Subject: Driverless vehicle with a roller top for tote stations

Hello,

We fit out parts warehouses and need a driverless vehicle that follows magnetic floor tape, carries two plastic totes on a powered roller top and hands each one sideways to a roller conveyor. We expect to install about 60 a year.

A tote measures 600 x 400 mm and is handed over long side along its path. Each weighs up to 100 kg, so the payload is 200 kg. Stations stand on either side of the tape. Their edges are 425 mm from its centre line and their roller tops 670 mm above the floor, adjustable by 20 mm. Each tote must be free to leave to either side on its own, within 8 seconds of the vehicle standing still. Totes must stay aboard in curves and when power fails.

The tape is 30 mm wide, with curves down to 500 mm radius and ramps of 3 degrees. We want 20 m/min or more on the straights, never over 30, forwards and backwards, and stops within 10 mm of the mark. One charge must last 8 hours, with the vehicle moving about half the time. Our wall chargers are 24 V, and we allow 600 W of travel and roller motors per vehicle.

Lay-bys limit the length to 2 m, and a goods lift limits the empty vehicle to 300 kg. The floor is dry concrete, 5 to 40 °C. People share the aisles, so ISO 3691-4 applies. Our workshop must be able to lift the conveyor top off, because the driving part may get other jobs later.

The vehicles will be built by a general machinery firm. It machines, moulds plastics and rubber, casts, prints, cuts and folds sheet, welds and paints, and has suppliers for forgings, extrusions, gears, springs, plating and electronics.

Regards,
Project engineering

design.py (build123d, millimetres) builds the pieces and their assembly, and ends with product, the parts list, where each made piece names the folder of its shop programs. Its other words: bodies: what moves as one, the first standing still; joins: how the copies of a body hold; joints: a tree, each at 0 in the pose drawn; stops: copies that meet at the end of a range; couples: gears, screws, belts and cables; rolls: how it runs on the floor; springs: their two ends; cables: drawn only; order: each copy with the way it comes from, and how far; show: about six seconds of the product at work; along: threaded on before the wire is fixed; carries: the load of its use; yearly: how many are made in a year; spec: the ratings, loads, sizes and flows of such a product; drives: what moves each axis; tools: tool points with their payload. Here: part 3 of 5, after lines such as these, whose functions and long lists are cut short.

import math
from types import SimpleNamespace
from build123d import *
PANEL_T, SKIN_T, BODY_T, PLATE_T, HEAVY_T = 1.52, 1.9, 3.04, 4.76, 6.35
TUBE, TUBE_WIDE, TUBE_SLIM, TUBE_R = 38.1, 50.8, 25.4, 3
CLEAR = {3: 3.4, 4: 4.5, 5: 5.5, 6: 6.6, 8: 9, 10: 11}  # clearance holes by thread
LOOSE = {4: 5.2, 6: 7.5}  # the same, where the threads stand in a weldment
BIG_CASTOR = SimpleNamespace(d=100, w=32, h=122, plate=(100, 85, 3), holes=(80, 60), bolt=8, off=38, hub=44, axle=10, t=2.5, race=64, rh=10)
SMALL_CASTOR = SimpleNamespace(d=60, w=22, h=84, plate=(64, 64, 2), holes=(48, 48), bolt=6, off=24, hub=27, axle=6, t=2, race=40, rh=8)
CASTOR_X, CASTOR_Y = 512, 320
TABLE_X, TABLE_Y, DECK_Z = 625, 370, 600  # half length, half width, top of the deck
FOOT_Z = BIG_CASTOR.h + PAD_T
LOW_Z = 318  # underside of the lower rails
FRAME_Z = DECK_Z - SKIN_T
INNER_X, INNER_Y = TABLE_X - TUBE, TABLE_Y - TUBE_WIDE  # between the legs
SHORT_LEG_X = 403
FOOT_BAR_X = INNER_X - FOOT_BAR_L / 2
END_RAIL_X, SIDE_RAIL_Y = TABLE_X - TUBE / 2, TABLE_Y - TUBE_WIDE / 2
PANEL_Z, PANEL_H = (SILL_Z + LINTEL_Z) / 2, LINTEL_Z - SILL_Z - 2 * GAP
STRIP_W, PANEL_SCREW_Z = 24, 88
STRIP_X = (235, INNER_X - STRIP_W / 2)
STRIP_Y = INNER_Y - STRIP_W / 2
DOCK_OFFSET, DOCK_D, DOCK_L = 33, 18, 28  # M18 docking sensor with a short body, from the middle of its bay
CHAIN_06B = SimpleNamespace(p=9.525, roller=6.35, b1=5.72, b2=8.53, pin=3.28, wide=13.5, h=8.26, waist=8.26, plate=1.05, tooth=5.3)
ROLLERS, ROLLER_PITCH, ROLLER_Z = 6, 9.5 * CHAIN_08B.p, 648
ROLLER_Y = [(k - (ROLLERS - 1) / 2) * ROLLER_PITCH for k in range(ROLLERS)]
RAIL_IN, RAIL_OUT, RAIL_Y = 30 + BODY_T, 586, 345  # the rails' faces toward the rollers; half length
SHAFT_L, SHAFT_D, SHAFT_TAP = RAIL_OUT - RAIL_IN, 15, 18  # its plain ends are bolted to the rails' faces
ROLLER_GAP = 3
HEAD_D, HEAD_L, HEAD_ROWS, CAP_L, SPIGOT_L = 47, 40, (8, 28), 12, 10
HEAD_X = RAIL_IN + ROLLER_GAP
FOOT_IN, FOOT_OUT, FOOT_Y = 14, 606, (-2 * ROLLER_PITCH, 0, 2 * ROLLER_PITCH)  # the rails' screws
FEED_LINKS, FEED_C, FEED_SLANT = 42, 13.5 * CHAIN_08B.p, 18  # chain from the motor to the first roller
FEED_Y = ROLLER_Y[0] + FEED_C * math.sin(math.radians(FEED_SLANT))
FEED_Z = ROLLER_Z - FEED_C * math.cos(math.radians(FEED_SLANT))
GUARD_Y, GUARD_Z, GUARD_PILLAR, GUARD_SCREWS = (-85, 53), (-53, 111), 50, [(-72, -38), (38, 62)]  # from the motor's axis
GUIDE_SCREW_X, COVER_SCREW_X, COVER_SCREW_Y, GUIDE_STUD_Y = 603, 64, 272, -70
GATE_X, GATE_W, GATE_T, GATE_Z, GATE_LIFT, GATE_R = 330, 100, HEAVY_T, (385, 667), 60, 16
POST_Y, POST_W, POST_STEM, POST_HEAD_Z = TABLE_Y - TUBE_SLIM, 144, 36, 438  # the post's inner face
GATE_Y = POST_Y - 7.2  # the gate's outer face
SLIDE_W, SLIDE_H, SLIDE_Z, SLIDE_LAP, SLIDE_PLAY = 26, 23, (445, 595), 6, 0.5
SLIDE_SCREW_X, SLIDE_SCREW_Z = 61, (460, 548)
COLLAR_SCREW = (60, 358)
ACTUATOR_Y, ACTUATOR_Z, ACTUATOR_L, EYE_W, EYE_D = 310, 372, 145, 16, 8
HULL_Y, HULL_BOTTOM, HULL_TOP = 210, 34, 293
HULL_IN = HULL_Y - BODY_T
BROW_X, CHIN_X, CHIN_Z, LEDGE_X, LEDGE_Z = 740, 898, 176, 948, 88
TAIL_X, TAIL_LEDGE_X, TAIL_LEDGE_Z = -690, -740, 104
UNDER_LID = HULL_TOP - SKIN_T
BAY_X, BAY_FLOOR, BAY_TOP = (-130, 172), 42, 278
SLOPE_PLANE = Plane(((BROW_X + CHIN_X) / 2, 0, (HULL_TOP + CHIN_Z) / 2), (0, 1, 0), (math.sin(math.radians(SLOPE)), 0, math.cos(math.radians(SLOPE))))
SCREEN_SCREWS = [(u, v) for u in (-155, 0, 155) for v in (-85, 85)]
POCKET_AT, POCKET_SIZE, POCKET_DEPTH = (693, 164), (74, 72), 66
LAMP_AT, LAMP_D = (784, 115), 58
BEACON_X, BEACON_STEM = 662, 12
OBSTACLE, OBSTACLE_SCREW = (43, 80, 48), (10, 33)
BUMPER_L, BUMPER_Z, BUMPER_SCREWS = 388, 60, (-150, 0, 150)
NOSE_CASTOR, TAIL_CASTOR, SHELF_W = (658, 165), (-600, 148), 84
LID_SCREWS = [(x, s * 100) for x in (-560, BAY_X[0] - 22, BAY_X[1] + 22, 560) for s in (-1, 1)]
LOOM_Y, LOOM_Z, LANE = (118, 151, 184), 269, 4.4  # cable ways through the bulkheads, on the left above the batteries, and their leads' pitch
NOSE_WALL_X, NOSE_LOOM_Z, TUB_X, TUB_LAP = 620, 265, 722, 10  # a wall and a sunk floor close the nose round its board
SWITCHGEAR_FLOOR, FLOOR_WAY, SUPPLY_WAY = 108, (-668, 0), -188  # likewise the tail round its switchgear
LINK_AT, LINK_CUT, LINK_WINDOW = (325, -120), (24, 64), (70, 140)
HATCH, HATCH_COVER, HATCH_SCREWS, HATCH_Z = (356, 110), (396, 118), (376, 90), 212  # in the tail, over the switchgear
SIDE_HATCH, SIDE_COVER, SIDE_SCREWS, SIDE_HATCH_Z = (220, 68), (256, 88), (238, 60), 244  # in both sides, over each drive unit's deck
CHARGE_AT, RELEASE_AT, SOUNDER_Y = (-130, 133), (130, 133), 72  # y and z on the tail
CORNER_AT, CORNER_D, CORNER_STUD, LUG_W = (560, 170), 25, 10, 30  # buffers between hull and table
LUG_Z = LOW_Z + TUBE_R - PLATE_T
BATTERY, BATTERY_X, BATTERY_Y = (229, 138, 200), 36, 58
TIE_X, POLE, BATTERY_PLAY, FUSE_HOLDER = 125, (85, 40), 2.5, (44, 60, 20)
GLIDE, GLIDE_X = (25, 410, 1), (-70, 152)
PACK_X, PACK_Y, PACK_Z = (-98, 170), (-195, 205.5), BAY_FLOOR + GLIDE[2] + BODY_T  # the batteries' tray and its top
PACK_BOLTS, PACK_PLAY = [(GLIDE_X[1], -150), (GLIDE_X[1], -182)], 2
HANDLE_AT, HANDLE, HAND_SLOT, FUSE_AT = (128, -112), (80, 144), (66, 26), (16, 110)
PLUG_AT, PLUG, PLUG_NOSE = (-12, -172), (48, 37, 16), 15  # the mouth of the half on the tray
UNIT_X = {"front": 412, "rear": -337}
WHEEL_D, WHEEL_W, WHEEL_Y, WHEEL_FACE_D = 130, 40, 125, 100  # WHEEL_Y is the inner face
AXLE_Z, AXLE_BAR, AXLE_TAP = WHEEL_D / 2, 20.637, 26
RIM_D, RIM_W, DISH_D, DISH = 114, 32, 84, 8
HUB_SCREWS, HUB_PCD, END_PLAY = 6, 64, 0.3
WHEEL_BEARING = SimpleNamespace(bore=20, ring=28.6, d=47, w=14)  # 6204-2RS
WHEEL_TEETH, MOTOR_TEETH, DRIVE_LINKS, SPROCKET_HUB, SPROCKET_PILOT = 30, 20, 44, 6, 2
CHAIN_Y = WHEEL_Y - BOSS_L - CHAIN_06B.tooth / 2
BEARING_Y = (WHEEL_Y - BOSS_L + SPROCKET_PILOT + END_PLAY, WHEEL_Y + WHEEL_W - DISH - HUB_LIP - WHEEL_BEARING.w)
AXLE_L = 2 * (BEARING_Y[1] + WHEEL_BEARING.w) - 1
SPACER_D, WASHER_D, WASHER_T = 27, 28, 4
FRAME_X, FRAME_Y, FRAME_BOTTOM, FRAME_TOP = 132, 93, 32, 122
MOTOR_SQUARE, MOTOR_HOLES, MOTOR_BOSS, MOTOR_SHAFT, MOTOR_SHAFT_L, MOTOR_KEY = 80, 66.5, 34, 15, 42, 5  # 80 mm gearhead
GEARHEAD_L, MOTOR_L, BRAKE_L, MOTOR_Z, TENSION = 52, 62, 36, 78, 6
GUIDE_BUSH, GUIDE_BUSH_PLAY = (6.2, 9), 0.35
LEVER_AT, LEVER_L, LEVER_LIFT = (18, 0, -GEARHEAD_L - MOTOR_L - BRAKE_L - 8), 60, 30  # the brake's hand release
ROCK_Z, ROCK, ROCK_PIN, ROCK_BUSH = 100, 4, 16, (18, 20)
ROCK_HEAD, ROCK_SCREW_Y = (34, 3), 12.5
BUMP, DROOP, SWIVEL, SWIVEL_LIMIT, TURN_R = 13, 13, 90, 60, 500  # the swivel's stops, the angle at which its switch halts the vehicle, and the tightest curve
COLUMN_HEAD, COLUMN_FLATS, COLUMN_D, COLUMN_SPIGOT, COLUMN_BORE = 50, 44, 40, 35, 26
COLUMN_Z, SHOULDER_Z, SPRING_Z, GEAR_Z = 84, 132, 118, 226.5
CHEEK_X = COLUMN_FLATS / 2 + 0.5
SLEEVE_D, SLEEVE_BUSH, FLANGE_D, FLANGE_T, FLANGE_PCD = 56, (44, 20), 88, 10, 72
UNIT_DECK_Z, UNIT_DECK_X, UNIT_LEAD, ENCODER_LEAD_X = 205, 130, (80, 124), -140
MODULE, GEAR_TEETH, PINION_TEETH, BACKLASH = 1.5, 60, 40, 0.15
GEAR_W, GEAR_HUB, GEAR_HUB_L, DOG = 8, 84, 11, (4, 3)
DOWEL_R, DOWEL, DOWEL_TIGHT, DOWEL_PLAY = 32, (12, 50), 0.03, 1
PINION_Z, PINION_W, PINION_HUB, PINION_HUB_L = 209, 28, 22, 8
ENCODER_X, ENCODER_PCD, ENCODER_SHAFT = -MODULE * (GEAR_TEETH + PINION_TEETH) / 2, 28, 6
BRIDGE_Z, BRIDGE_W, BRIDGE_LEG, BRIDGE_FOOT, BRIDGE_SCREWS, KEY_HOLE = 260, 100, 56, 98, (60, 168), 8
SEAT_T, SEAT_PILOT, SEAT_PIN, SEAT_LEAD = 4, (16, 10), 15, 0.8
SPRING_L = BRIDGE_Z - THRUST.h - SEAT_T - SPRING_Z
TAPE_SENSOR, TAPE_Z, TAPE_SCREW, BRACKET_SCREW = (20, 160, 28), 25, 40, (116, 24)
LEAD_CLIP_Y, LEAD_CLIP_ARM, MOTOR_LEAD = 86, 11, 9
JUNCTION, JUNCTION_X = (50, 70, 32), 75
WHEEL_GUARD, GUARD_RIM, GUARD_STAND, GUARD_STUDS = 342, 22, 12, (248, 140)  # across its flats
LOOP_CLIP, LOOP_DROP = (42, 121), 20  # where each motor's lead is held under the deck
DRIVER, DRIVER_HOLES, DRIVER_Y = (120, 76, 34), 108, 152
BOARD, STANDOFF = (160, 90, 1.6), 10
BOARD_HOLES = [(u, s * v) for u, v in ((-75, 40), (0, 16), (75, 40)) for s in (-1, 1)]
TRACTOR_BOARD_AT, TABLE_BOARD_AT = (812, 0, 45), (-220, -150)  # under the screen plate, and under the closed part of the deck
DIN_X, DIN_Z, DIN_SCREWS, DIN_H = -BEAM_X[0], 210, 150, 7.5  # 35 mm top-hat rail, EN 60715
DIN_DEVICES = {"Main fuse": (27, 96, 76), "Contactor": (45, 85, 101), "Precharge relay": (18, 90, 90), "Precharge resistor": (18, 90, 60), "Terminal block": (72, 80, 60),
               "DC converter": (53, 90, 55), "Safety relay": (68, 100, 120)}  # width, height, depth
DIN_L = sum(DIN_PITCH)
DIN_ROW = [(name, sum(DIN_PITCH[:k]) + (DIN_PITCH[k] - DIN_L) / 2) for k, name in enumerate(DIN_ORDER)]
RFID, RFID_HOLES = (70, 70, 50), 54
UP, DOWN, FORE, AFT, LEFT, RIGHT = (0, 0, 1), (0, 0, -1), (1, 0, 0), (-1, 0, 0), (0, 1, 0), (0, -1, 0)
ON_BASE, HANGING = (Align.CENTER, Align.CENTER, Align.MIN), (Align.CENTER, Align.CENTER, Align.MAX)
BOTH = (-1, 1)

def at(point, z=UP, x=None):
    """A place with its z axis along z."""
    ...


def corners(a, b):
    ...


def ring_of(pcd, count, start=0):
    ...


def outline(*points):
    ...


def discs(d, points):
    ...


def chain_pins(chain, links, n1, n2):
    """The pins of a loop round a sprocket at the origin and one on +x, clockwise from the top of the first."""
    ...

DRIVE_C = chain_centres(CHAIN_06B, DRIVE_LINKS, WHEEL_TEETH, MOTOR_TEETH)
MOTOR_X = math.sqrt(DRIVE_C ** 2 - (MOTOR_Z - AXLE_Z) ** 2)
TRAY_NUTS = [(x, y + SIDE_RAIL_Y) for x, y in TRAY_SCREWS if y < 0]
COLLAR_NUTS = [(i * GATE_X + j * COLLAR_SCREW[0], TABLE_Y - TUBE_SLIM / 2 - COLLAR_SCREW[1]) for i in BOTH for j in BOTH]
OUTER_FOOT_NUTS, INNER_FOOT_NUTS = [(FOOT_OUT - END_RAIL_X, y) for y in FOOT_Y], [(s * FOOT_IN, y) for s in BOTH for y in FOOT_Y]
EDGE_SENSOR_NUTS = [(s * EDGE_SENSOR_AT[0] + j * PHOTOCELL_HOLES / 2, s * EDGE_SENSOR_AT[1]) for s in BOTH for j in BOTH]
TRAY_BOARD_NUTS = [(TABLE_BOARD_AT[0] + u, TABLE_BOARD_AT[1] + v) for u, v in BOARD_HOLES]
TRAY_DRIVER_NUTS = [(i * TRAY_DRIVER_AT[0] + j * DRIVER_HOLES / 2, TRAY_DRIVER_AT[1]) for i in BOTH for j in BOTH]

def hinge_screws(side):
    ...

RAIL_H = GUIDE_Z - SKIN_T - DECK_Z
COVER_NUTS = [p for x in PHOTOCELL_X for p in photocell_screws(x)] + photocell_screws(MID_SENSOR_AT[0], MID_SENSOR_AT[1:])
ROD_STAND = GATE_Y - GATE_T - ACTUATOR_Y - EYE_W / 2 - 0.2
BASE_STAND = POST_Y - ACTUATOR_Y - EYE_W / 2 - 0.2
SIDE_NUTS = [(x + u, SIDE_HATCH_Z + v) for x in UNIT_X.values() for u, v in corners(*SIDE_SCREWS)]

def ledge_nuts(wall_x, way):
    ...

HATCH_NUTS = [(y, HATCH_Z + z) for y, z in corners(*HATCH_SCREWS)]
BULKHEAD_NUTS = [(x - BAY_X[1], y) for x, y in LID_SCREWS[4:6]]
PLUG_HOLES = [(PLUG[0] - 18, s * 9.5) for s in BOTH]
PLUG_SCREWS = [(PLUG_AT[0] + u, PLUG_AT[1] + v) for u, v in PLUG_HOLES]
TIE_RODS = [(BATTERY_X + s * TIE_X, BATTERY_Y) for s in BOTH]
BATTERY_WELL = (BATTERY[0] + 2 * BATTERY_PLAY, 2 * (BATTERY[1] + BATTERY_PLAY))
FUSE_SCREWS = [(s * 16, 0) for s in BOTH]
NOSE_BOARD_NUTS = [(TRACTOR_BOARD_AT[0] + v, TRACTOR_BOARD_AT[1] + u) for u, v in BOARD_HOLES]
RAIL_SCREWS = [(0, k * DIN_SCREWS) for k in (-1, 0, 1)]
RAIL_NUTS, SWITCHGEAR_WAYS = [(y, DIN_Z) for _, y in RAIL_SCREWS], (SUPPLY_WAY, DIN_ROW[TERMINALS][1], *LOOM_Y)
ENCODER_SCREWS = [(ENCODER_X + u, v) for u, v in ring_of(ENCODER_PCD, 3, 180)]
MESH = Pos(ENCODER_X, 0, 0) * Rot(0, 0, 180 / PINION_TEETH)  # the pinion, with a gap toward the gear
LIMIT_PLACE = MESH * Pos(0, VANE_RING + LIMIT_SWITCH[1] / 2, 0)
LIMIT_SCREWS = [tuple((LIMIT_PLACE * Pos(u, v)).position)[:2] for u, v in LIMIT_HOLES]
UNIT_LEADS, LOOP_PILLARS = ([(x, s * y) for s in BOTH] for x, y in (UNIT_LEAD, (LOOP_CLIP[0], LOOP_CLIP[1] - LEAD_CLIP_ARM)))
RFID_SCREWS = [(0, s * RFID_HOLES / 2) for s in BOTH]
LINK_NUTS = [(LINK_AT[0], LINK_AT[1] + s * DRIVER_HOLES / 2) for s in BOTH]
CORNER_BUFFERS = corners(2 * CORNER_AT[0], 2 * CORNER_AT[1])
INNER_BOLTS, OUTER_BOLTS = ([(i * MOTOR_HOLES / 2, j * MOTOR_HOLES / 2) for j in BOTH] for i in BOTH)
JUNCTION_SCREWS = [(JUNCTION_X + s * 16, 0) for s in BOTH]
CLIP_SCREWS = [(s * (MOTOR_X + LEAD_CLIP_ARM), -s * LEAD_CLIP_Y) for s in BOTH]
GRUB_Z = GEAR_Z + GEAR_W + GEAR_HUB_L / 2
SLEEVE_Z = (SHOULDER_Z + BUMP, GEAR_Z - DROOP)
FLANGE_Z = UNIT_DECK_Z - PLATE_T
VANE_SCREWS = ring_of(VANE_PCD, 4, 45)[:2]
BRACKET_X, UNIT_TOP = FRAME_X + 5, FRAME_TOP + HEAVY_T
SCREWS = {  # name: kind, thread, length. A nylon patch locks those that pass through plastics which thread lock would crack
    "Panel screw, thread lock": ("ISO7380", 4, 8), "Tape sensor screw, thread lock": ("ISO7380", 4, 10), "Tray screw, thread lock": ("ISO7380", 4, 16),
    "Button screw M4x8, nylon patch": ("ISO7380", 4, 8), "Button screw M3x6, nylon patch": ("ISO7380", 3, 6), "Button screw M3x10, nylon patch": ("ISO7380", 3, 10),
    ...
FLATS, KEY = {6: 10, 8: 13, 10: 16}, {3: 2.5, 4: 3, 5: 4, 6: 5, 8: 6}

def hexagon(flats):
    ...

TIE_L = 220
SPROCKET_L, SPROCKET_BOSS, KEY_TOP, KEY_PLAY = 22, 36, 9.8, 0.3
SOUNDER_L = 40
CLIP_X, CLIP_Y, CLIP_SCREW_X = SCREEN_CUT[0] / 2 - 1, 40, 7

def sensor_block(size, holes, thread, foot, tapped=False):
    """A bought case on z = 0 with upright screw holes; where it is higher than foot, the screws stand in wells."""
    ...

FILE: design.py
def make_cable_clip():
    """A P round a lead along y, its tab toward +x."""
    r = MOTOR_LEAD / 2
    with BuildPart() as clip:
        with BuildSketch(Plane.XZ):
            Rectangle(LEAD_CLIP_ARM + 5, 2, align=(Align.MIN, Align.MIN))
            with Locations((0, r + 1)):
                Circle(r + 1)
                Circle(r, mode=Mode.SUBTRACT)
        extrude(amount=5, both=True)
        extrude(discs(CLEAR[4], [(LEAD_CLIP_ARM, 0)]), amount=2, mode=Mode.SUBTRACT)
    return clip.part


PLUG_MOUTH = (PLUG[1] - 4, PLUG[2] - 4)


def make_battery_plug():  # the half on the tray, its mouth on x = 0
    long, wide, high = PLUG
    with BuildPart() as plug:
        Box(*PLUG, align=(Align.MIN, Align.CENTER, Align.MIN))
        extrude(Plane.XY.offset(high - 3) * discs(7, PLUG_HOLES), amount=3, mode=Mode.SUBTRACT)
        extrude(discs(CLEAR[3], PLUG_HOLES), amount=high, mode=Mode.SUBTRACT)
        with Locations((0, 0, high / 2)):
            Box(2 * PLUG_NOSE, *PLUG_MOUTH, mode=Mode.SUBTRACT)
        with Locations((5, 0, high - 2)):
            Box(5, 12, 1.4, mode=Mode.SUBTRACT)  # for the other half's detent
    return plug.part


def make_supply_plug():  # the vehicle's half, held by its detent alone
    long, wide, high = PLUG
    with BuildPart() as plug:
        Box(long - PLUG_NOSE, wide, high, align=(Align.MAX, Align.CENTER, Align.MIN))
        with Locations(((PLUG_NOSE - long) / 2, 0, high)):
            with GridLocations(6, 0, 4, 1):
                Box(2, wide, 2, mode=Mode.SUBTRACT)  # finger grip
        with Locations((0, 0, high / 2)):
            Box(PLUG_NOSE - 0.2, PLUG_MOUTH[0] - 0.2, PLUG_MOUTH[1] - 0.2, align=(Align.MIN, Align.CENTER, Align.CENTER))
        extrude(Plane.XZ * outline((2.6, high - 2.1), (3.2, high - 1.5), (4.5, high - 1.5), (7, high - 2.1)), amount=5, both=True)
    return plug.part


def make_motor_driver():
    long, wide, high = DRIVER
    with BuildPart() as driver:
        Box(long, wide, 3, align=ON_BASE)
        Box(long - 24, wide, high, align=ON_BASE)
        with Locations((0, 0, high)):
            with GridLocations(0, 8, 1, 8):
                Box(long - 56, 4, 12, mode=Mode.SUBTRACT)  # cooling fins
        extrude(discs(CLEAR[4], [(s * DRIVER_HOLES / 2, 0) for s in BOTH]), amount=3, mode=Mode.SUBTRACT)
    return driver.part


def make_link_socket():
    with BuildPart() as socket:
        add(sensor_block((DRIVER[0], 40, 28), [(s * DRIVER_HOLES / 2, 0) for s in BOTH], 4, 3))
        with Locations((0, -20, 12), (0, 20, 12)):
            Box(16, 1.6, 4, mode=Mode.SUBTRACT)  # for the hood's latches
    return socket.part


def make_link_plug():
    with BuildPart() as hood:
        with Locations((0, 0, 28)):
            Box(84, 36, 40, align=ON_BASE)
        chamfer(hood.edges().group_by(Axis.Z)[-1], 6)
        for s in BOTH:  # latches
            extrude(Plane.YZ * outline(*[(s * y, z) for y, z in ((17, 44), (21.6, 44), (21.6, 10.5), (20.4, 10.5), (19.4, 14), (20.1, 14), (20.1, 41), (17, 41))]), amount=7, both=True)
    return hood.part


def make_tape_sensor():
    with BuildPart() as bar:
        Box(*TAPE_SENSOR, align=(Align.MIN, Align.CENTER, Align.MIN))
        extrude(Plane.YZ * discs(4, [(s * TAPE_SCREW, TAPE_SENSOR[2] / 2) for s in BOTH]), amount=8, mode=Mode.SUBTRACT)
    return bar.part


def make_rfid_reader():
    return sensor_block(RFID, RFID_SCREWS, 4, 3)


def make_encoder_body():
    with BuildPart() as body:
        Cylinder(19, 34, align=HANGING)
        Cylinder(10, 4, align=ON_BASE)
        Cylinder(ENCODER_SHAFT / 2 + 0.05, 20, mode=Mode.SUBTRACT)
        extrude(discs(3, ring_of(ENCODER_PCD, 3, 180)), amount=-8, mode=Mode.SUBTRACT)
    return body.part


def make_encoder_shaft():
    with BuildPart() as shaft:
        with Locations((0, 0, -10)):
            Cylinder(ENCODER_SHAFT / 2, 36, align=ON_BASE)
        with Locations((ENCODER_SHAFT - 0.5, 0, 7)):
            Box(ENCODER_SHAFT, ENCODER_SHAFT, 20, align=ON_BASE, mode=Mode.SUBTRACT)  # flat for the set screw
    return shaft.part


def make_battery():
    with BuildPart() as block:
        Box(*BATTERY, align=ON_BASE)
        fillet(block.edges().filter_by(Axis.Z), 4)
        with BuildSketch(Plane.XY.offset(BATTERY[2] - 26)):
            Rectangle(BATTERY[0] + 2, BATTERY[1] + 2)
            RectangleRounded(BATTERY[0] - 2, BATTERY[1] - 2, 3, mode=Mode.SUBTRACT)
        extrude(amount=2, mode=Mode.SUBTRACT)  # the lid's joint
        for s in BOTH:  # posts with their bolts
            with Locations((s * POLE[0], -POLE[1], BATTERY[2])):
                Cylinder(9, 9, align=ON_BASE)
            extrude(Plane((s * POLE[0], -POLE[1], BATTERY[2] + 9)) * hexagon(FLATS[6]), amount=4)
    return block.part


def make_battery_liner():  # 4 mm foam tape, squeezed to 2.5: it takes up the batteries' tolerance
    with BuildPart() as liner:
        with BuildSketch():
            Rectangle(*BATTERY_WELL)
            Rectangle(BATTERY[0], 2 * BATTERY[1], mode=Mode.SUBTRACT)
        extrude(amount=6)
    return liner.part

def make_glide_strip(punched):
    with BuildPart() as strip:
        Box(*GLIDE, align=ON_BASE)
        if punched:
            extrude(discs(LOOSE[6], [(0, y) for _, y in PACK_BOLTS]), amount=GLIDE[2], mode=Mode.SUBTRACT)
    return strip.part


def make_terminal_boot():
    with BuildPart() as boot:
        Cylinder(11, 17, align=ON_BASE)
        fillet(boot.edges().group_by(Axis.Z)[-1], 1.5)
        Cylinder(8.7, 15, align=ON_BASE, mode=Mode.SUBTRACT)  # it stretches over the 18 mm post
        with Locations((0, 0, 12)):
            Box(8, 22, 6, mode=Mode.SUBTRACT)  # the lead leaves here
    return boot.part


def make_battery_fuse():
    return sensor_block(FUSE_HOLDER, FUSE_SCREWS, 4, 4)


def make_din_rail():
    half = [(12.5, 1), (12.5, DIN_H), (17.5, DIN_H), (17.5, DIN_H - 1), (13.5, DIN_H - 1), (13.5, 0)]
    with BuildPart() as rail:
        extrude(Plane.XZ * outline(*half, *[(-x, z) for x, z in half[::-1]]), amount=DIN_L / 2, both=True)
        extrude(discs(CLEAR[4], RAIL_SCREWS), amount=1, mode=Mode.SUBTRACT)
    return rail.part


def make_din_device(name):
    """Its clips hook under the rail's lips; leads enter its top and bottom, and their screws face the hatch."""
    width, height, depth = DIN_DEVICES[name]
    shelf = DIN_H + depth - 14
    half = [(17.5, DIN_H), (17.5, DIN_H - 1), (16.9, DIN_H - 1), (17.7, 4), (19, 4), (19, DIN_H), (height / 2, DIN_H), (height / 2, shelf), (22, shelf), (22, DIN_H + depth)]
    with BuildPart() as device:
        extrude(Plane.XZ * outline(*half, *[(-x, z) for x, z in half[::-1]]), amount=width / 2, both=True)
        with Locations((0, 0, shelf)):
            with GridLocations(height - 18, 9, 2, width // 9 - 1):
                Cylinder(3, 6, mode=Mode.SUBTRACT)
    return device.part


# Where each copy stands, what holds it, and the order in which the vehicle goes together

PLACES, BODIES, JOINS, JOINTS, STOPS, COUPLES, SPRINGS, DRIVES, TYRES = {}, {"chassis": []}, [], [], [], [], [], [], []
HERE, ABOUT = Location(), Rot(0, 0, 180)
BUTTON_TOPS = {"Red button": "cap", "Green button": "cap", "Stop button": "mushroom", "Key switch": "knob", "Release switch": "knob"}


def on_level(points, z):
    return [(x, y, z) for x, y in points]


UNDER_FLANGE, IN_SLOPE = RAIL_H - BODY_T, tuple(-SLOPE_PLANE.z_dir)
NUTS = {  # the nuts that a piece gets while it is still loose: nut, the side that it comes from, and its seats
    "Lower side rail": [("Rivet nut M4", DOWN, on_level(TRAY_NUTS, -TUBE / 2))],
    "Top side rail": [("Rivet nut M6", UP, on_level(COLLAR_NUTS, TUBE / 2))],
    "Top end rail": [("Rivet nut M6", UP, on_level(OUTER_FOOT_NUTS, TUBE / 2))],
    "Centre beam": [("Rivet nut M6", UP, on_level(INNER_FOOT_NUTS, TUBE / 2))],
    "Deck": [("Clinch nut M3", DOWN, on_level(EDGE_SENSOR_NUTS, -SKIN_T))],
    "Electrical tray": [("Clinch nut M3", DOWN, on_level(TRAY_BOARD_NUTS, -BODY_T)), ("Clinch nut M4", DOWN, on_level(TRAY_DRIVER_NUTS, -BODY_T))],
    "Rear side panel": [("Clinch nut M3", DOWN, on_level(hinge_screws(-1), -PANEL_T))],
    "Door": [("Clinch nut M3", DOWN, on_level(hinge_screws(1), -PANEL_T))],
    "Inner rail": [("Clinch nut M6", DOWN, [(COVER_SCREW_X - RAIL_IN, s * COVER_SCREW_Y, UNDER_FLANGE) for s in BOTH])],
    "Outer rail": [("Clinch nut M6", DOWN, [(GUIDE_SCREW_X - RAIL_OUT, s * COVER_SCREW_Y, UNDER_FLANGE) for s in BOTH]), ("Clinch nut M4", DOWN, [(GUIDE_SCREW_X - RAIL_OUT, GUIDE_STUD_Y, UNDER_FLANGE)])],
    "Chain cover": [("Clinch nut M3", DOWN, on_level(COVER_NUTS, -SKIN_T))],
    "Nose": [("Clinch nut M4", DOWN, on_level(ledge_nuts(CHIN_X, 1), LEDGE_Z - SKIN_T)), ("Clinch nut M4", IN_SLOPE, [SLOPE_PLANE.from_local_coords(p) for p in on_level(SCREEN_SCREWS, -SKIN_T)])],
    "Tail": [("Clinch nut M4", DOWN, on_level(ledge_nuts(TAIL_X, -1), TAIL_LEDGE_Z - SKIN_T)), ("Clinch nut M4", FORE, [(TAIL_X + SKIN_T, y, z) for y, z in HATCH_NUTS])],
    "Battery floor": [("Clinch nut M6", DOWN, on_level(PACK_BOLTS, -BODY_T))],
    "Bulkhead": [("Clinch nut M4", DOWN, on_level(BULKHEAD_NUTS, UNDER_LID - BODY_T))],
    "Lid": [("Clinch nut M4", DOWN, on_level(LINK_NUTS, 0))],
    "Left side": [("Clinch nut M4", UP, on_level(SIDE_NUTS, BODY_T))],
    "Right side": [("Clinch nut M4", DOWN, on_level(SIDE_NUTS, 0))],
    "Nose floor": [("Clinch nut M3", DOWN, on_level(NOSE_BOARD_NUTS, TRACTOR_BOARD_AT[2] - PANEL_T))],
    "Switchgear wall": [("Clinch nut M4", FORE, [(DIN_X + PANEL_T, y, z) for y, z in RAIL_NUTS])]}


def listed(vector):
    return [round(v, 4) + 0.0 for v in vector]


class Bench:
    """A frame to place copies in, and the list of steps that they go on in."""

    def __init__(self, frame=HERE, steps=None):
        self.frame, self.steps = frame, [] if steps is None else steps

    def moved(self, place):
        return Bench(self.frame * place, self.steps)

    def aside(self):
        return Bench(self.frame)

    def point(self, point):
        return listed((self.frame * Pos(point)).position)

    def way(self, way):
        return listed((self.frame * Pos(way)).position - self.frame.position)

    def copy(self, piece, place, body):
        PLACES.setdefault(piece, []).append(self.frame * place)
        name = f"{piece}-{len(PLACES[piece])}"
        BODIES.setdefault(body, []).append(name)
        return name

    def step(self, copies, way, travel):
        self.steps.append({"put": copies, "from": self.way(way), "travel": travel} if self.steps else {"put": copies})
        return copies

    def put(self, piece, place, way=UP, travel=60, body="chassis", **joins):
        """One copy; joins names the copies that it is welded, pressed or otherwise joined to."""
        name = self.copy(piece, place, body)
        if piece in NUTS:
            loose = self.aside().moved(place)
            loose.step([name], UP, 0)
            for nut_piece, side, seats in NUTS[piece]:
                nuts = loose.step([loose.copy(nut_piece, at(seat, side), body) for seat in seats], side, 20)
                JOINS.extend([copy, name, "crimp" if nut_piece.startswith("Rivet") else "press"] for copy in nuts)
                if piece == "Outer rail":  # through the channel's open side
                    loose.lead_in((0, 0, -10), (40, 0, 0))
            self.mount(f"{name.lower()} with its nuts", loose, way, travel)
        else:
            self.step([name], way, travel)
        JOINS.extend([name, other, kind] for kind, others in joins.items() for other in others)
        return name

    def lead_in(self, *moves):
        """The last step's way in has several moves, listed from its place outward."""
        self.steps[-1] = {"put": self.steps[-1]["put"], "path": [self.way(move) for move in moves]}

    def unit(self, pieces, place, way=UP, travel=60, bodies=("chassis",) * 4):
        """The parts of one bought unit."""
        return self.step([self.copy(piece, place, body) for piece, body in zip(pieces, bodies)], way, travel)

    def screws(self, piece, points, z=0, body="chassis", way=UP, travel=None):
        """Like copies on the frame's plane z, each put in along its axis."""
        travel = travel or SCREWS.get(piece, (0, 0, 10))[2] + 5
        return self.step([self.copy(piece, at((x, y, z), way), body) for x, y in points], way, travel)

    def mount(self, name, bench, way=UP, travel=60):
        self.steps.append({"group": name, "steps": bench.steps})
        self.steps.append({"put": ["@" + name], "from": self.way(way), "travel": travel} if len(self.steps) > 1 else {"put": ["@" + name]})

    def joint(self, name, kind, on, point, axis, **words):
        JOINTS.append({"name": name, "type": kind, "on": on, "moves": name, "at": self.point(point), "axis": self.way(axis), **words})

    def chain(self, piece, place, body, follows, drive, between):
        name = self.copy(piece, place, body)
        self.steps.append({"put": [name], "in_place": "opened"})
        COUPLES.append({"follows": follows, "drive": drive, "between": between, "belt": name})

    def grommet(self, piece, place):
        return self.moved(place).put(piece, HERE, UP, 12)


def fit_castor(bench, name, size, c, screw):
    swivel, wheel = f"{name} swivel", f"{name} wheel"
    plate = bench.copy(f"{size} castor plate", HERE, "chassis")
    fork = bench.copy(f"{size} castor fork", HERE, swivel)
    tyre = bench.copy(f"{size} castor wheel", at((-c.off, 0, c.d / 2 - c.h), LEFT), wheel)
    bench.step([plate, fork, tyre], DOWN, 60)
    for s in BOTH:
        bench.screws(screw, [(i * c.holes[0] / 2, s * c.holes[1] / 2) for i in BOTH], -c.plate[2], way=DOWN)
        bench.lead_in((0, 0, -SCREWS[screw][2] - 0.5), (0, s * 30, 0))
    bench.joint(swivel, "hinge", "chassis", (0, 0, 0), UP)
    bench.joint(wheel, "hinge", swivel, (-c.off, 0, c.d / 2 - c.h), LEFT)
    TYRES.append([wheel, tyre])


def fit_in_hole(bench, pieces, nut_piece, thickness):
    bench.unit(pieces, HERE)
    bench.put(nut_piece, at((0, 0, -thickness), DOWN), DOWN, 40)


def fit_button(bench, name, thickness):
    bench.unit((f"{name} bezel", f"{name} {BUTTON_TOPS[name]}"), HERE)
    bench.put(f"{name} contacts", Pos(0, 0, -thickness), DOWN, 20)


def fit_gear_motor(bench, motor, sprocket, reach, turn, carrier, shaft_body, path):
    """The motor's face is the frame's z = 0; the sprocket's teeth stand at reach, its keyway toward turn."""
    driving = motor == "Drive motor"
    parts = [bench.copy(motor, HERE, carrier), bench.copy("Motor shaft" if driving else "Roller motor shaft", at((0, 0, 0), UP, turn), shaft_body)]
    if driving:
        release = f"{shaft_body} release"
        parts += [bench.copy("Brake lever", HERE, release), bench.copy("Brake lever switch", HERE, carrier)]
        bench.joint(release, "hinge", carrier, LEVER_AT, AFT, range=[0, LEVER_LIFT], holds_by=parts[::2])
    bench.steps.append({"put": parts, "path": [bench.way(move) for move in path]})
    if driving:
        bench.screws("Motor guide bush", INNER_BOLTS, 0, carrier)
        bench.screws("Flange bolt M6x16, thread lock", INNER_BOLTS, HEAVY_T + GUIDE_BUSH_PLAY, carrier)
    else:
        bench.screws("Flange bolt M6x16, thread lock", corners(MOTOR_HOLES, MOTOR_HOLES), PLATE_T, carrier)
    hub = bench.moved(at((0, 0, reach), DOWN, turn))
    wheel = hub.put(sprocket, HERE, DOWN, 45, shaft_body)
    hub.put("Set screw M5x8, thread lock", at((KEY_TOP - KEY_PLAY + 8, 0, SPROCKET_L / 2), FORE), FORE, 10, shaft_body)
    bench.joint(shaft_body, "hinge", carrier, (0, 0, 0), UP)
    return *parts[:2], wheel


def fit_board(bench):
    bench.screws("Standoff", BOARD_HOLES)
    bench.put("Control board", Pos(0, 0, STANDOFF))
    bench.screws("Button screw M3x6, nylon patch", BOARD_HOLES, STANDOFF + BOARD[2])


def fit_driver(bench, piece):
    bench.put(piece, HERE, UP, 40)
    bench.screws("Panel screw, thread lock", [(s * DRIVER_HOLES / 2, 0) for s in BOTH], 3)


# The drive units

def build_wheel(side, wheel, rocker):
    bench = side.aside().moved(at((0, WHEEL_Y, AXLE_Z), LEFT))
    slope = math.degrees(math.atan2(MOTOR_Z - AXLE_Z, MOTOR_X))
    first = chain_pins(CHAIN_06B, DRIVE_LINKS, WHEEL_TEETH, MOTOR_TEETH)[0].rotate(Axis.Z, slope)
    bench = bench.moved(at((0, 0, 0), UP, (first.X, -first.Y, 0)))  # a gap of the sprocket under the chain's first pin
    hub = bench.put("Wheel hub", HERE, body=wheel)
    tread = bench.copy("Tread", HERE, wheel)
    bench.steps.append({"put": [tread], "in_place": "poured"})
    JOINS.append([tread, hub, "overmould"])  # the hub goes into the mould as an insert
    for k, y in enumerate(BEARING_Y[::-1]):
        if k:
            bench.put("Bearing spacer", Pos(0, 0, y + WHEEL_BEARING.w - WHEEL_Y), DOWN, 30, rocker)
        _, outer = bench.unit(("Wheel bearing inner ring", "Wheel bearing outer ring"), Pos(0, 0, y - WHEEL_Y), DOWN, 45, (rocker, wheel))
        JOINS.append([outer, hub, "press"])
    sprocket = bench.put("Wheel sprocket", Pos(0, 0, CHAIN_Y - WHEEL_Y), DOWN, 20, wheel)
    bench.screws("Hub screw, thread lock", ring_of(HUB_PCD, HUB_SCREWS), WHEEL_W - DISH, wheel)
    side.mount(wheel, bench, LEFT, 70)
    TYRES.append([wheel, tread])
    return sprocket


def build_drive_unit(hull, name):
    """Returns the bench with the rocking frame, its wheels and motors, and the column."""
    column, rocker = f"{name} swivel", f"{name} rocker"
    unit = hull.aside()
    top = unit.put("Unit top plate", Pos(0, 0, FRAME_TOP), body=rocker)
    halves = [unit.moved(turn) for turn in (HERE, ABOUT)]
    cheeks = [half.put("Unit cross plate", at((CHEEK_X, 0, ROCK_Z), FORE), DOWN, 60, rocker, weld=[top]) for half in halves]
    sides = [half.put("Unit side plate", at((0, FRAME_Y, 0), RIGHT), LEFT, 30, rocker, weld=[top, *cheeks]) for half in halves]
    unit.put("Axle tube", at((0, HEAVY_T - FRAME_Y, AXLE_Z), LEFT), DOWN, 60, rocker, weld=sides)
    post = unit.aside()
    shaft = post.put("Swivel column", HERE, body=column)
    for s in BOTH:
        post.put("Rocker bush", at((s * COLUMN_FLATS / 2, 0, ROCK_Z), (-s, 0, 0)), (s, 0, 0), 25, column, press=[shaft])
    unit.mount(f"{name} column", post, UP, 60)
    pin = unit.moved(at((-CHEEK_X - HEAVY_T, 0, ROCK_Z), FORE))
    pin.put("Rocker pin", HERE, DOWN, 70, rocker)
    pin.screws("Panel screw, thread lock", [(ROCK_SCREW_Y, 0)], -ROCK_HEAD[1], rocker, DOWN)
    unit.joint(rocker, "hinge", column, (0, 0, ROCK_Z), FORE, range=[-ROCK, ROCK], holds_by="load")  # the floor under its two wheels holds it
    STOPS.extend({"joint": rocker, "at": s * ROCK, "between": [top, shaft]} for s in BOTH)
    unit.put("Axle", at((0, -AXLE_L / 2, AXLE_Z), LEFT), LEFT, AXLE_L, rocker)
    pins, slope = chain_pins(CHAIN_06B, DRIVE_LINKS, WHEEL_TEETH, MOTOR_TEETH), math.degrees(math.atan2(MOTOR_Z - AXLE_Z, MOTOR_X))
    far = (max(pins, key=lambda p: p.X) - Vector(DRIVE_C, 0)).rotate(Axis.Z, slope)
    for half in halves:
        hand = "left" if half.way(LEFT)[1] > 0 else "right"
        wheel, motor = f"{name} {hand} wheel", f"{name} {hand} motor"
        face = half.moved(at((MOTOR_X, FRAME_Y - HEAVY_T, MOTOR_Z), LEFT))
        case, rotor, pinion = fit_gear_motor(face, "Drive motor", "Drive sprocket", CHAIN_Y - FRAME_Y + HEAVY_T, (far.X, -far.Y, 0), rocker, motor, [(0, 0, -20), (0, 0, -25), (100, 0, 0)])
        half.put("Axle spacer", at((0, FRAME_Y, AXLE_Z), LEFT), LEFT, 70, rocker)
        sprocket = build_wheel(half, wheel, rocker)
        end = half.moved(at((0, BEARING_Y[1] + WHEEL_BEARING.w, AXLE_Z), LEFT))
        end.put("End washer", HERE, UP, 20, rocker)
        end.screws("End bolt, thread lock", [(0, 0)], WASHER_T, rocker)
        half.chain("Drive chain", at((0, CHAIN_Y, AXLE_Z), RIGHT, (MOTOR_X, 0, MOTOR_Z - AXLE_Z)), rocker, motor, wheel, [pinion, sprocket])
        face.screws("Flange bolt M6x16, thread lock", OUTER_BOLTS, HEAVY_T, rocker)  # once the chain is taut
        half.joint(wheel, "hinge", rocker, (0, WHEEL_Y + WHEEL_W / 2, AXLE_Z), LEFT if hand == "left" else RIGHT)
        DRIVES.append({"joint": wheel, "by": [case, rotor], "rated": 12, "peak": 24, "speed": 400, "brake": True})
    for k, half in enumerate(halves):
        sensor = half.aside()
        sensor.put("Sensor bracket", HERE, body=rocker)
        sensor.put("Tape sensor", Pos(BRACKET_X + BODY_T, 0, TAPE_Z), FORE, 20, rocker)
        sensor.moved(at((BRACKET_X, 0, TAPE_Z + TAPE_SENSOR[2] / 2), AFT)).screws("Tape sensor screw, thread lock", [(s * TAPE_SCREW, 0) for s in BOTH], 0, rocker)
        half.mount(f"{name} tape sensor {k + 1}", sensor, FORE, 40)
        half.screws("Panel screw, thread lock", [(BRACKET_SCREW[0], s * BRACKET_SCREW[1]) for s in BOTH], UNIT_TOP + BODY_T, rocker)
        half.put("Cable clip", Pos(MOTOR_X, -LEAD_CLIP_Y, UNIT_TOP), UP, 20, rocker)
    unit.screws("Button screw M4x8, nylon patch", CLIP_SCREWS, UNIT_TOP + 2, rocker)
    unit.put("Junction box", Pos(JUNCTION_X, 0, UNIT_TOP), UP, 30, rocker)
    unit.screws("Button screw M4x8, nylon patch", JUNCTION_SCREWS, UNIT_TOP + 3, rocker, travel=35)
    unit.screws("Wheel guard pillar", corners(*GUARD_STUDS), UNIT_TOP, rocker)
    unit.put("Wheel guard", at((0, 0, UNIT_TOP + GUARD_STAND), DOWN), UP, 130, rocker)
    unit.screws("Panel screw, thread lock", corners(*GUARD_STUDS), UNIT_TOP + GUARD_STAND + PANEL_T, rocker)
    return unit, shaft


def fit_drive_unit(hull, name):
    column, pinion_body, seat_body = f"{name} swivel", f"{name} encoder", f"{name} spring seat"
    bearing = hull.aside()
    housing = bearing.put("Swivel sleeve", HERE)
    bearing.put("Swivel bush", Pos(0, 0, SLEEVE_Z[0]), DOWN, 25, press=[housing])
    bearing.put("Swivel bush", Pos(0, 0, SLEEVE_Z[1] - SLEEVE_BUSH[1]), UP, 25, press=[housing])
    hull.mount(f"{name} sleeve", bearing, DOWN, 200)
    hull.screws("Cap screw M6x12, thread lock", ring_of(FLANGE_PCD, 4, 45), UNIT_DECK_Z)
    hull.step([hull.copy("Encoder body", Pos(ENCODER_X, 0, FLANGE_Z), "chassis"), hull.copy("Encoder shaft", MESH * Pos(0, 0, FLANGE_Z), pinion_body)], DOWN, 200)
    hull.screws("Cap screw M3x10, nylon patch", ENCODER_SCREWS, UNIT_DECK_Z)
    hull.put("Swivel limit switch", LIMIT_PLACE * Pos(0, 0, UNIT_DECK_Z), UP, 90)
    hull.screws("Cap screw M3x10, nylon patch", LIMIT_SCREWS, UNIT_DECK_Z + 4)
    mesh = hull.moved(MESH)
    reader = mesh.aside()
    pinion = reader.put("Encoder pinion", Pos(0, 0, PINION_Z), body=pinion_body)
    reader.put("Swivel vane", Pos(0, 0, PINION_Z + PINION_HUB_L), DOWN, 20, pinion_body)
    reader.screws("Button screw M3x10, nylon patch", VANE_SCREWS, PINION_Z + PINION_HUB_L - PANEL_T, pinion_body, DOWN)
    hull.mount(f"{name} pinion", reader, UP, 90)
    mesh.put("Set screw M4x10, nylon patch", at((ENCODER_SHAFT / 2 - 0.5 + 10, 0, PINION_Z + PINION_HUB_L / 2), FORE), FORE, 10, pinion_body)
    mesh.lead_in((31, 0, 0), (0, 0, 100))
    hull.grommet("Encoder grommet", Pos(ENCODER_LEAD_X, 0, UNIT_DECK_Z))
    hull.screws("Bridge bolt, thread lock", corners(*BRIDGE_SCREWS), FLANGE_Z, way=DOWN)  # they stand up as studs, so that no tip hangs in the loops' way
    hull.screws("Clip pillar", LOOP_PILLARS, FLANGE_Z, way=DOWN)
    for s, way in zip(BOTH, UNIT_LEADS):
        hull.grommet("Deck grommet", Pos(*way, UNIT_DECK_Z))
        hull.put("Cable clip", at((LOOP_CLIP[0], s * LOOP_CLIP[1], FLANGE_Z - LOOP_DROP), DOWN, (0, -s, 0)), DOWN, 20)
    hull.screws("Button screw M4x8, nylon patch", LOOP_PILLARS, FLANGE_Z - LOOP_DROP - 2, way=DOWN)
    unit, shaft = build_drive_unit(hull, name)
    hull.mount(f"{name} drive unit", unit, DOWN, 220)
    head = hull.aside()
    gear = head.put("Swivel gear", Pos(0, 0, GEAR_Z), body=column)
    dowel = head.put("Stop dowel", Pos(DOWEL_R, 0, GEAR_Z), UP, 20, column, press=[gear])
    hull.mount(f"{name} gear", head, UP, 80)
    for s in BOTH:
        hull.put("Dog screw, thread lock", at((0, s * (COLUMN_SPIGOT / 2 - 0.02 + 25 - DOG[1]), GRUB_Z), (0, s, 0)), (0, s, 0), 30, column)
    spring = hull.put("Spring", Pos(0, 0, SPRING_Z), UP, 180, column)
    top = SPRING_Z + SPRING_L
    hull.put("Spring seat", Pos(0, 0, top), UP, 60, seat_body)
    hull.unit(("Thrust bearing shaft washer", "Thrust bearing housing washer"), Pos(0, 0, top + SEAT_T), UP, 50, (seat_body, "chassis"))
    bridge = hull.put("Spring bridge", Pos(0, 0, UNIT_DECK_Z), UP, 90)  # its nuts draw it down and squeeze the spring by 28 mm; the order has the spring at its fitted length
    hull.screws("Lock nut", corners(*BRIDGE_SCREWS), UNIT_DECK_Z + PLATE_T, travel=40)
    for s in BOTH:
        fit_driver(hull.moved(Pos(0, s * DRIVER_Y, UNIT_DECK_Z)), "Drive motor driver")
    hull.joint(column, "turn-slide", "chassis", (0, 0, UNIT_DECK_Z), UP, range={"turn": [-SWIVEL, SWIVEL], "slide": [-DROOP, BUMP]})
    hull.joint(pinion_body, "hinge", "chassis", (ENCODER_X, 0, PINION_Z), UP)
    hull.joint(seat_body, "hinge", "chassis", (0, 0, top), UP)
    STOPS.extend({"joint": f"{column}.turn", "at": s * SWIVEL, "between": [dowel, bridge]} for s in BOTH)
    STOPS.extend({"joint": f"{column}.slide", "at": end, "between": [piece, housing]} for end, piece in ((-DROOP, gear), (BUMP, shaft)))
    COUPLES.append({"follows": pinion_body, "drive": f"{column}.turn", "ratio": -GEAR_TEETH / PINION_TEETH, "between": [pinion, gear]})
    SPRINGS.append({"copy": spring, "from": [column, hull.point((0, 0, SPRING_Z))], "to": [seat_body, hull.point((0, 0, top))]})


# The tractor

UNITS = {"front": Pos(UNIT_X["front"], 0, 0), "rear": Pos(UNIT_X["rear"], 0, 0) * ABOUT}
BATTERIES = [Pos(BATTERY_X, BATTERY_Y + s * BATTERY[1] / 2, PACK_Z) for s in BOTH]
TRACTOR_BOARD, SWITCHGEAR, HANDLE_FACE = Pos(TRACTOR_BOARD_AT) * Rot(0, 0, 90), at((DIN_X, 0, DIN_Z), AFT, UP), at((*HANDLE_AT, PACK_Z), RIGHT)
LINK = Pos(*LINK_AT, HULL_TOP) * Rot(0, 0, 90)
ENDS = [(Pos(CHIN_X, 0, 0), LEDGE_Z), (Pos(TAIL_X, 0, 0) * ABOUT, TAIL_LEDGE_Z)]


def weld_hull(hull):  # hull, table frame, unit frames and battery tray are each coated whole after welding; their pieces list the coat one by one
    left = hull.put("Left side", at((0, HULL_Y, 0), RIGHT))
    across = lambda piece, place, *others: hull.put(piece, place, RIGHT, 2 * HULL_Y, weld=[left, *others])
    walls = [across("Bulkhead", Pos(x, 0, 0) * turn) for x, turn in zip(BAY_X[::-1], (HERE, ABOUT))]
    floor = across("Battery floor", Pos(0, 0, BAY_FLOOR), *walls)
    decks = [across(f"{name.title()} unit deck", place * Pos(0, 0, UNIT_DECK_Z), wall) for (name, place), wall in zip(UNITS.items(), walls)]
    shelves = [across(piece, Pos(x, 0, SMALL_CASTOR.h)) for piece, x in (("Nose shelf", NOSE_CASTOR[0]), ("Tail shelf", TAIL_CASTOR[0]))]
    beams = [across("Coupling beam", turn * Pos(END_RAIL_X, 0, UNDER_LID)) for turn in (HERE, ABOUT)]
    skins = [across(piece, HERE, beam) for piece, beam in zip(("Nose", "Tail"), beams)]
    for s, beam in zip((1, -1), beams):
        hull.put("Coupling pin", Pos(s * END_RAIL_X, 0, UNDER_LID), UP, 30, weld=[beam])
    screens = [across("Nose floor", HERE, shelves[0], skins[0]), across("Nose wall", at((NOSE_WALL_X, 0, 0), FORE), shelves[0], beams[0]),
               across("Switchgear wall", HERE, beams[1], skins[1])]  # stitch welds; the coat closes the seams between them
    hull.put("Tray guide", Pos(0, 0, BAY_FLOOR), RIGHT, 2 * HULL_Y, weld=[floor])
    hull.put("Switch pocket", at((*POCKET_AT, UNDER_LID - POCKET_DEPTH), DOWN), RIGHT, 2 * HULL_Y, weld=skins[:1])
    hull.put("Right side", at((0, -HULL_IN, 0), RIGHT), RIGHT, 40, weld=[*walls, floor, *decks, *shelves, *beams, *skins, *screens])


def fit_tractor(hull):
    past_screen, past_hatch = SLOPE_PLANE.z_dir * 240, [(30, 0, 0), (0, 0, 80), (-120, 0, 0)]  # the ways into the closed nose and tail
    for place, ledge_z in ENDS:
        end = hull.moved(place)
        end.unit(("Safety edge rail", "Safety edge strip"), Pos(LEDGE_X - CHIN_X, 0, BUMPER_Z), FORE, 30)
        for y in BUMPER_SCREWS:
            end.moved(at((LEDGE_X - CHIN_X - SKIN_T, 0, BUMPER_Z), AFT)).screws("Panel screw, thread lock", [(y, 0)])
            if ledge_z == LEDGE_Z:
                hull.lead_in((-20, 0, 0), (-180, -y / 2, 0), past_screen)
        end.unit(("Obstacle sensor", "Obstacle sensor window"), Pos(2, 0, ledge_z), FORE, 60)
        end.screws("Button screw M4x8, nylon patch", [(2 + OBSTACLE_SCREW[0], s * OBSTACLE_SCREW[1]) for s in BOTH], ledge_z + 4, travel=60)
    pocket_z = UNDER_LID - POCKET_DEPTH + SKIN_T
    for s, name, z in zip(BOTH, ("Stop button", "Key switch"), (HULL_TOP, pocket_z)):
        fit_button(hull.moved(Pos(POCKET_AT[0], s * POCKET_AT[1], z)), name, SKIN_T)
        hull.lead_in((0, 0, pocket_z - z - 20), (90, -s * 100, 0), past_screen)
        fit_in_hole(hull.moved(at((LAMP_AT[0], s * HULL_Y, LAMP_AT[1]), (0, s, 0))), ("Lamp body", "Lamp lens"), "Ring nut", BODY_T)
        hull.lead_in((0, -s * 100, 0), past_screen)
    fit_in_hole(hull.moved(at((TAIL_X, *CHARGE_AT), AFT)), ("Charging socket",), "Ring nut", SKIN_T)
    hull.lead_in(*past_hatch)
    fit_button(hull.moved(at((TAIL_X, *RELEASE_AT), AFT)), "Release switch", SKIN_T)
    hull.lead_in(*past_hatch)
    fit_in_hole(hull.moved(at((NOSE_CASTOR[0], SOUNDER_Y, SMALL_CASTOR.h), DOWN)), ("Sounder",), "Ring nut", HEAVY_T)
    hull.lead_in((0, 0, SOUNDER_L), (85, 0, 0), past_screen)
    beacon = hull.moved(Pos(BEACON_X, 0, HULL_TOP))
    beacon.step([beacon.copy("Transceiver", HERE, "chassis"), *[beacon.copy("Transceiver lens", at((24, s * 9, 32), FORE), "chassis") for s in BOTH]], UP, 30)
    beacon.put("Stem nut", at((0, 0, -SKIN_T), DOWN), DOWN, 20)
    reader = hull.moved(at((NOSE_CASTOR[0], 0, SMALL_CASTOR.h), DOWN))
    reader.put("RFID reader", HERE)
    reader.screws("Button screw M4x8, nylon patch", RFID_SCREWS, 3, travel=60)
    for name, (x, y) in (("nose", NOSE_CASTOR), ("tail", TAIL_CASTOR)):
        for s, hand in zip(BOTH, ("right", "left")):
            fit_castor(hull.moved(Pos(x, s * y, SMALL_CASTOR.h)), f"{name} {hand} castor", "Small", SMALL_CASTOR, "Cap screw M6x8, thread lock")
    for name, place in UNITS.items():
        fit_drive_unit(hull.moved(place), name)
    for x, way, ys in zip(BAY_X, (FORE, AFT), ((-LOOM_Y[1], *LOOM_Y), LOOM_Y)):
        for y in ys:
            hull.grommet("Bulkhead grommet", at((x, y, LOOM_Z), way))
    for y in LOOM_Y[1:]:
        hull.grommet("Wall grommet", at((NOSE_WALL_X, y, NOSE_LOOM_Z), AFT))
    for y in SWITCHGEAR_WAYS:
        hull.grommet("Wall grommet", at((DIN_X + PANEL_T, y, LOOM_Z), FORE))
    hull.grommet("Wall grommet", Pos(*FLOOR_WAY, SWITCHGEAR_FLOOR))
    for x in UNIT_X.values():
        for s in BOTH:
            side = hull.moved(at((x, s * HULL_Y, SIDE_HATCH_Z), (0, s, 0)))
            side.put("Side hatch", HERE)
            side.screws("Panel screw, thread lock", corners(*SIDE_SCREWS), SKIN_T)
    fit_board(hull.moved(TRACTOR_BOARD))
    switchgear = hull.moved(SWITCHGEAR)
    rail = switchgear.put("DIN rail", HERE, UP, 160)
    switchgear.screws("Panel screw, thread lock", RAIL_SCREWS, 1)
    for piece, y in DIN_ROW:
        switchgear.put(piece, Pos(0, y, 0), UP, 160, snap=[rail])
    hatch = hull.moved(at((TAIL_X, 0, HATCH_Z), AFT))
    hatch.put("Tail hatch", HERE)
    hatch.screws("Panel screw, thread lock", corners(*HATCH_SCREWS), PANEL_T)
    for piece, x in zip(("Glide strip", "Punched glide strip"), GLIDE_X):
        hull.put(piece, Pos(x, 0, BAY_FLOOR), UP, 260, glue=["Battery floor-1"])
    slope = hull.moved(SLOPE_PLANE.location)
    screen = slope.aside()
    screen.put("Screen plate", HERE)
    screen.unit(("Touch screen", "Touch screen glass"), Pos(0, 0, SKIN_T))
    for turn in (HERE, ABOUT):
        for s in BOTH:
            clip = screen.moved(turn * Pos(CLIP_X, s * CLIP_Y, SKIN_T))
            clip.put("Screen clamp", HERE)
            clip.lead_in((0, 0, 4.5), (20, 0, 0))
            clip.screws("Cap screw M4x20, nylon patch", [(CLIP_SCREW_X, 0)], -SKIN_T - 20, way=DOWN)
    slope.mount("touch screen", screen)
    slope.screws("Panel screw, thread lock", SCREEN_SCREWS, SKIN_T)
    hull.put("Lid", Pos(0, 0, UNDER_LID), UP, 90)
    hull.screws("Panel screw, thread lock", LID_SCREWS, HULL_TOP)
    fit_driver(hull.moved(LINK), "Link socket")
    hull.screws("Corner buffer", CORNER_BUFFERS, HULL_TOP)

def fit_batteries(hull):
    """The pack is built, wired and covered on the bench, and slides in through the right side with the table in place."""
    pack, top = hull.aside(), PACK_Z + BATTERY[2]
    tray = pack.put("Battery tray", Pos(0, 0, PACK_Z))
    kerb = pack.put("Battery kerb", Pos(0, 0, PACK_Z), weld=[tray])
    pack.put("Tray handle", HANDLE_FACE, weld=[tray])
    pack.put("Battery liner", Pos(BATTERY_X, BATTERY_Y, PACK_Z), glue=[kerb])
    pack.put("Battery plug", Pos(*PLUG_AT, PACK_Z))
    pack.screws("Cap screw M3x16, nylon patch", PLUG_SCREWS, PACK_Z + PLUG[2] - 3)
    fuse = pack.moved(HANDLE_FACE * Pos(*FUSE_AT, PLATE_T))
    fuse.put("Battery fuse", HERE)
    fuse.screws("Button screw M4x8, nylon patch", FUSE_SCREWS, 4, travel=30)
    pack.screws("Tie rod", TIE_RODS, PACK_Z - BODY_T / 2 + TIE_L, travel=40)
    pack.screws("Jam nut", TIE_RODS, PACK_Z + HEAVY_T, travel=TIE_L)  # tight on the kerb, it locks the rod dry: no adhesive comes near the batteries' ABS cases
    for place in BATTERIES:
        battery = pack.put("Battery", place, UP, 240)
        for s in BOTH:
            pack.put("Terminal boot", place * Pos(s * POLE[0], -POLE[1], BATTERY[2]), press=[battery])
    pack.put("Battery clamp", Pos(BATTERY_X, BATTERY_Y, top))
    pack.screws("Lock nut", TIE_RODS, top + PLATE_T, travel=20)
    hull.mount("battery pack", pack, RIGHT, 600)
    hull.screws("Flange bolt M6x12, thread lock", PACK_BOLTS, PACK_Z)
    hull.lead_in((0, 0, 15), (0, -300, 0))
    hull.put("Supply plug", Pos(*PLUG_AT, PACK_Z), snap=["Battery plug-1"])
    hull.lead_in((-PLUG_NOSE - 5, 0, 0), (0, -300, 10))


# The table

def weld_side_frame(side, with_door):
    low = side.put("Lower side rail", Pos(0, -SIDE_RAIL_Y, LOW_Z + TUBE / 2))
    legs = [side.put("Leg", Pos(s * END_RAIL_X, -SIDE_RAIL_Y, FOOT_Z), (s, 0, 0), 30, weld=[low]) for s in BOTH]
    top = side.put("Top side rail", Pos(0, TUBE_SLIM / 2 - TABLE_Y, FRAME_Z - TUBE / 2), UP, 50, weld=legs)
    for s, leg, turn in zip(BOTH, legs, (ABOUT, HERE)):
        short = side.put("Short leg", Pos(s * SHORT_LEG_X, -SIDE_RAIL_Y, FOOT_Z), DOWN, 30, weld=[low])
        bar = side.put("Foot bar", Pos(s * FOOT_BAR_X, TUBE / 2 - TABLE_Y, FOOT_Z + TUBE_WIDE / 2) * turn, DOWN, 60, weld=[leg, short])
        side.put("Castor pad", Pos(s * CASTOR_X, -CASTOR_Y, BIG_CASTOR.h), DOWN, 30, weld=[bar])
        side.put("Gate post", at((s * GATE_X, -POST_Y, 0), RIGHT), LEFT, 40, weld=[low, top])
        for x in STRIP_X:
            side.put("Door post" if with_door and s * x == STRIP_X[0] else "Panel strip", at((s * x, PANEL_T - TABLE_Y, PANEL_Z), RIGHT), RIGHT, 20, weld=[low, top])
    return SimpleNamespace(low=low, top=top, legs=legs)


def weld_table(table):
    frames = [table.moved(turn).aside() for turn in (HERE, ABOUT)]
    right, left = (weld_side_frame(frame, with_door) for frame, with_door in zip(frames, (True, False)))
    table.mount("right frame", frames[0])
    beam = table.put("Centre beam", Pos(0, 0, FRAME_Z - TUBE / 2), UP, 50, weld=[right.top, left.top])
    rails = []
    for turn, legs in ((HERE, [right.legs[1], left.legs[0]]), (ABOUT, [right.legs[0], left.legs[1]])):
        end = table.moved(turn)
        low = end.put("Lower end rail", Pos(END_RAIL_X, 0, LOW_Z + TUBE / 2), FORE, 50, weld=legs)
        top = end.put("Top end rail", Pos(END_RAIL_X, 0, FRAME_Z - TUBE / 2), FORE, 50, weld=legs)
        end.put("Coupling socket", Pos(END_RAIL_X, 0, LOW_Z), DOWN, 50, weld=[low])
        floor = end.put("Floor end", Pos(INNER_X, 0, LOW_Z + TUBE_R), DOWN, 30, weld=[low, right.low, left.low])
        for s in BOTH:
            end.put("Buffer lug", Pos(INNER_X, s * CORNER_AT[1], LUG_Z), DOWN, 30, weld=[low, floor])
        end.put("Roller motor plate", at((TUBE_WIDE / 2, FEED_Y, FEED_Z), FORE), FORE, 30, weld=[beam])
        for s in BOTH:
            end.put("Panel strip", at((TABLE_X, s * STRIP_Y, PANEL_Z), FORE), FORE, 20, weld=[low, top])
        rails.append(top)
    table.mount("left frame", frames[1], LEFT, 120)
    table.put("Deck", Pos(0, 0, DECK_Z), UP, 30, weld=[right.top, left.top, beam, *rails])


def fit_roller(bay, k, body):
    """One bolt clamps each end of its shaft to a rail. With both out, and the covers and its chains off, it tilts up and out alone."""
    bench = bay.moved(at((HEAD_X, ROLLER_Y[k], ROLLER_Z), FORE, DOWN if k % 2 else UP))  # neighbours stand half a tooth apart
    head = bench.copy("Roller head", HERE, body)
    bench.step([head, bench.copy("Roller tube", Pos(0, 0, HEAD_L), body), bench.copy("Roller cap", at((0, 0, SHAFT_L - 2 * ROLLER_GAP), DOWN), body),
                bench.copy("Roller shaft", Pos(0, 0, -ROLLER_GAP), "chassis")], UP, 60)
    bench.screws("Roller screw, thread lock", [(0, 0)], -ROLLER_GAP - BODY_T, way=DOWN)
    bay.joint(body, "hinge", "chassis", (HEAD_X, ROLLER_Y[k], ROLLER_Z), FORE)
    return head


def fit_bay(table, name):
    bodies, motor = [f"{name} roller {k + 1}" for k in range(ROLLERS)], f"{name} roller motor"
    slant = math.radians(FEED_SLANT)
    face = table.moved(at((TUBE_WIDE / 2, FEED_Y, FEED_Z), FORE))
    case, shaft, sprocket = fit_gear_motor(face, "Roller motor", "Feed sprocket", HEAD_X + HEAD_ROWS[1] - TUBE_WIDE / 2, (-math.cos(slant), -math.sin(slant), 0), "chassis", motor, [(0, 0, -45), (0, -200, 0)])
    bay = table.aside()
    bay.put("Inner rail", Pos(RAIL_IN, 0, DECK_Z))
    heads = [fit_roller(bay, k, body) for k, body in enumerate(bodies)]
    bay.put("Outer rail", Pos(RAIL_OUT, 0, DECK_Z), FORE, 20)
    bay.moved(at((RAIL_OUT + BODY_T, 0, ROLLER_Z), FORE)).screws("Roller screw, thread lock", [(y, 0) for y in ROLLER_Y])
    for k in range(ROLLERS - 1):
        start, way = (k + 1, -1) if k % 2 else (k, 1)
        bay.chain("Roller chain", at((HEAD_X + HEAD_ROWS[k % 2], ROLLER_Y[start], ROLLER_Z), (way, 0, 0), (0, way, 0)), "chassis", bodies[k + 1], bodies[k], [heads[k + 1], heads[k]])
    table.mount(f"{name} bay", bay, UP, 130)
    for x in (FOOT_IN, FOOT_OUT):
        table.screws("Flange bolt M6x20, thread lock", [(x, y) for y in FOOT_Y], DECK_Z + BODY_T, travel=130)
    table.chain("Feed chain", at((HEAD_X + HEAD_ROWS[1], ROLLER_Y[0], ROLLER_Z), FORE, (0, math.sin(slant), -math.cos(slant))), "chassis", motor, bodies[0], [sprocket, heads[0]])
    face.screws("Guard pillar", GUARD_SCREWS, PLATE_T)
    face.lead_in((0, 0, 15), (30, 0, 0), (0, -300, 0))
    face.put("Chain guard", Pos(0, 0, PLATE_T + GUARD_PILLAR + PANEL_T))
    face.lead_in((0, 0, 60), (30, 0, 0), (0, -300, 0))
    face.screws("Panel screw, thread lock", GUARD_SCREWS, PLATE_T + GUARD_PILLAR + PANEL_T)
    DRIVES.append({"joint": bodies[0], "by": [case, shaft], "rated": 5.5, "peak": 11, "speed": 450, "brake": True})  # the gear motor's 6 N m, less the chain's loss


def fit_gate(side, name):
    """The frame stands at the gate's x, with the gate on its right."""
    post, from_below, first = side.moved(at((0, -POST_Y, 0), LEFT, AFT)), [(0, 80, 0), (-side.point((0, 0, 0))[0] * side.way(FORE)[0] / 6, 0, 0), (0, 0, -320)], len(side.steps)
    for s, piece in zip(BOTH, ("Left gate slide", "Right gate slide")):
        side.put(piece, Pos(s * (GATE_W / 2 - SLIDE_LAP), -POST_Y, SLIDE_Z[0]), LEFT, 30)
    post.screws("Flange bolt M6x30, thread lock", [(s * SLIDE_SCREW_X, z) for s in BOTH for z in SLIDE_SCREW_Z], SLIDE_H)
    side.put("Gate collar", Pos(0, GATE_T / 2 - GATE_Y, DECK_Z), UP, 20)
    side.screws("Flange bolt M6x20, thread lock", [(s * COLLAR_SCREW[0], -COLLAR_SCREW[1]) for s in BOTH], DECK_Z + SKIN_T)
    side.put("Gate", at((0, -GATE_Y, 0), RIGHT), UP, 300, name)
    studs = [("Base stud", "Base screw, thread lock", (0, ACTUATOR_Z), 0, BASE_STAND, "chassis"), ("Rod stud", "Rod screw, thread lock", (0, ACTUATOR_Z + ACTUATOR_L), POST_Y - GATE_Y + GATE_T, ROD_STAND, name)]
    for stud, _, point, z, _, body in studs:
        post.screws(stud, [point], z, body, travel=20)
    parts = side.unit(("Gate actuator", "Gate actuator rod"), Pos(0, -ACTUATOR_Y, ACTUATOR_Z), LEFT, 30, ("chassis", name))
    for _, screw, point, z, stand, body in studs:
        post.screws(screw, [point], z + stand + EYE_W + 0.4, body)
    for step in side.steps[first:]:  # what goes onto the post comes up through the open floor
        if step["from"] == side.way(LEFT):
            del step["from"], step["travel"]
            step["path"] = [side.way(move) for move in from_below]
    side.joint(name, "slide", "chassis", (0, -ACTUATOR_Y, ACTUATOR_Z + ACTUATOR_L), UP, range=[0, GATE_LIFT])
    DRIVES.append({"joint": name, "by": parts, "rated": 200, "peak": 200, "speed": 30, "brake": True})  # no brake, but a screw that locks itself


def fit_panel(bench, piece, screws, sensors=(), buttons=()):
    sheet = bench.aside()
    sheet.put(piece, HERE)
    for x in sensors:
        fit_in_hole(sheet.moved(Pos(x + DOCK_OFFSET, 0, 0)), ("Docking sensor",), "Sensor nut", PANEL_T)
    for (y, z), name in buttons:
        fit_button(sheet.moved(Pos(y, z - PANEL_Z, 0)), name, PANEL_T)
    bench.mount(piece.lower(), sheet)
    bench.screws("Panel screw, thread lock", [(x, s * PANEL_SCREW_Z) for x in screws for s in BOTH])
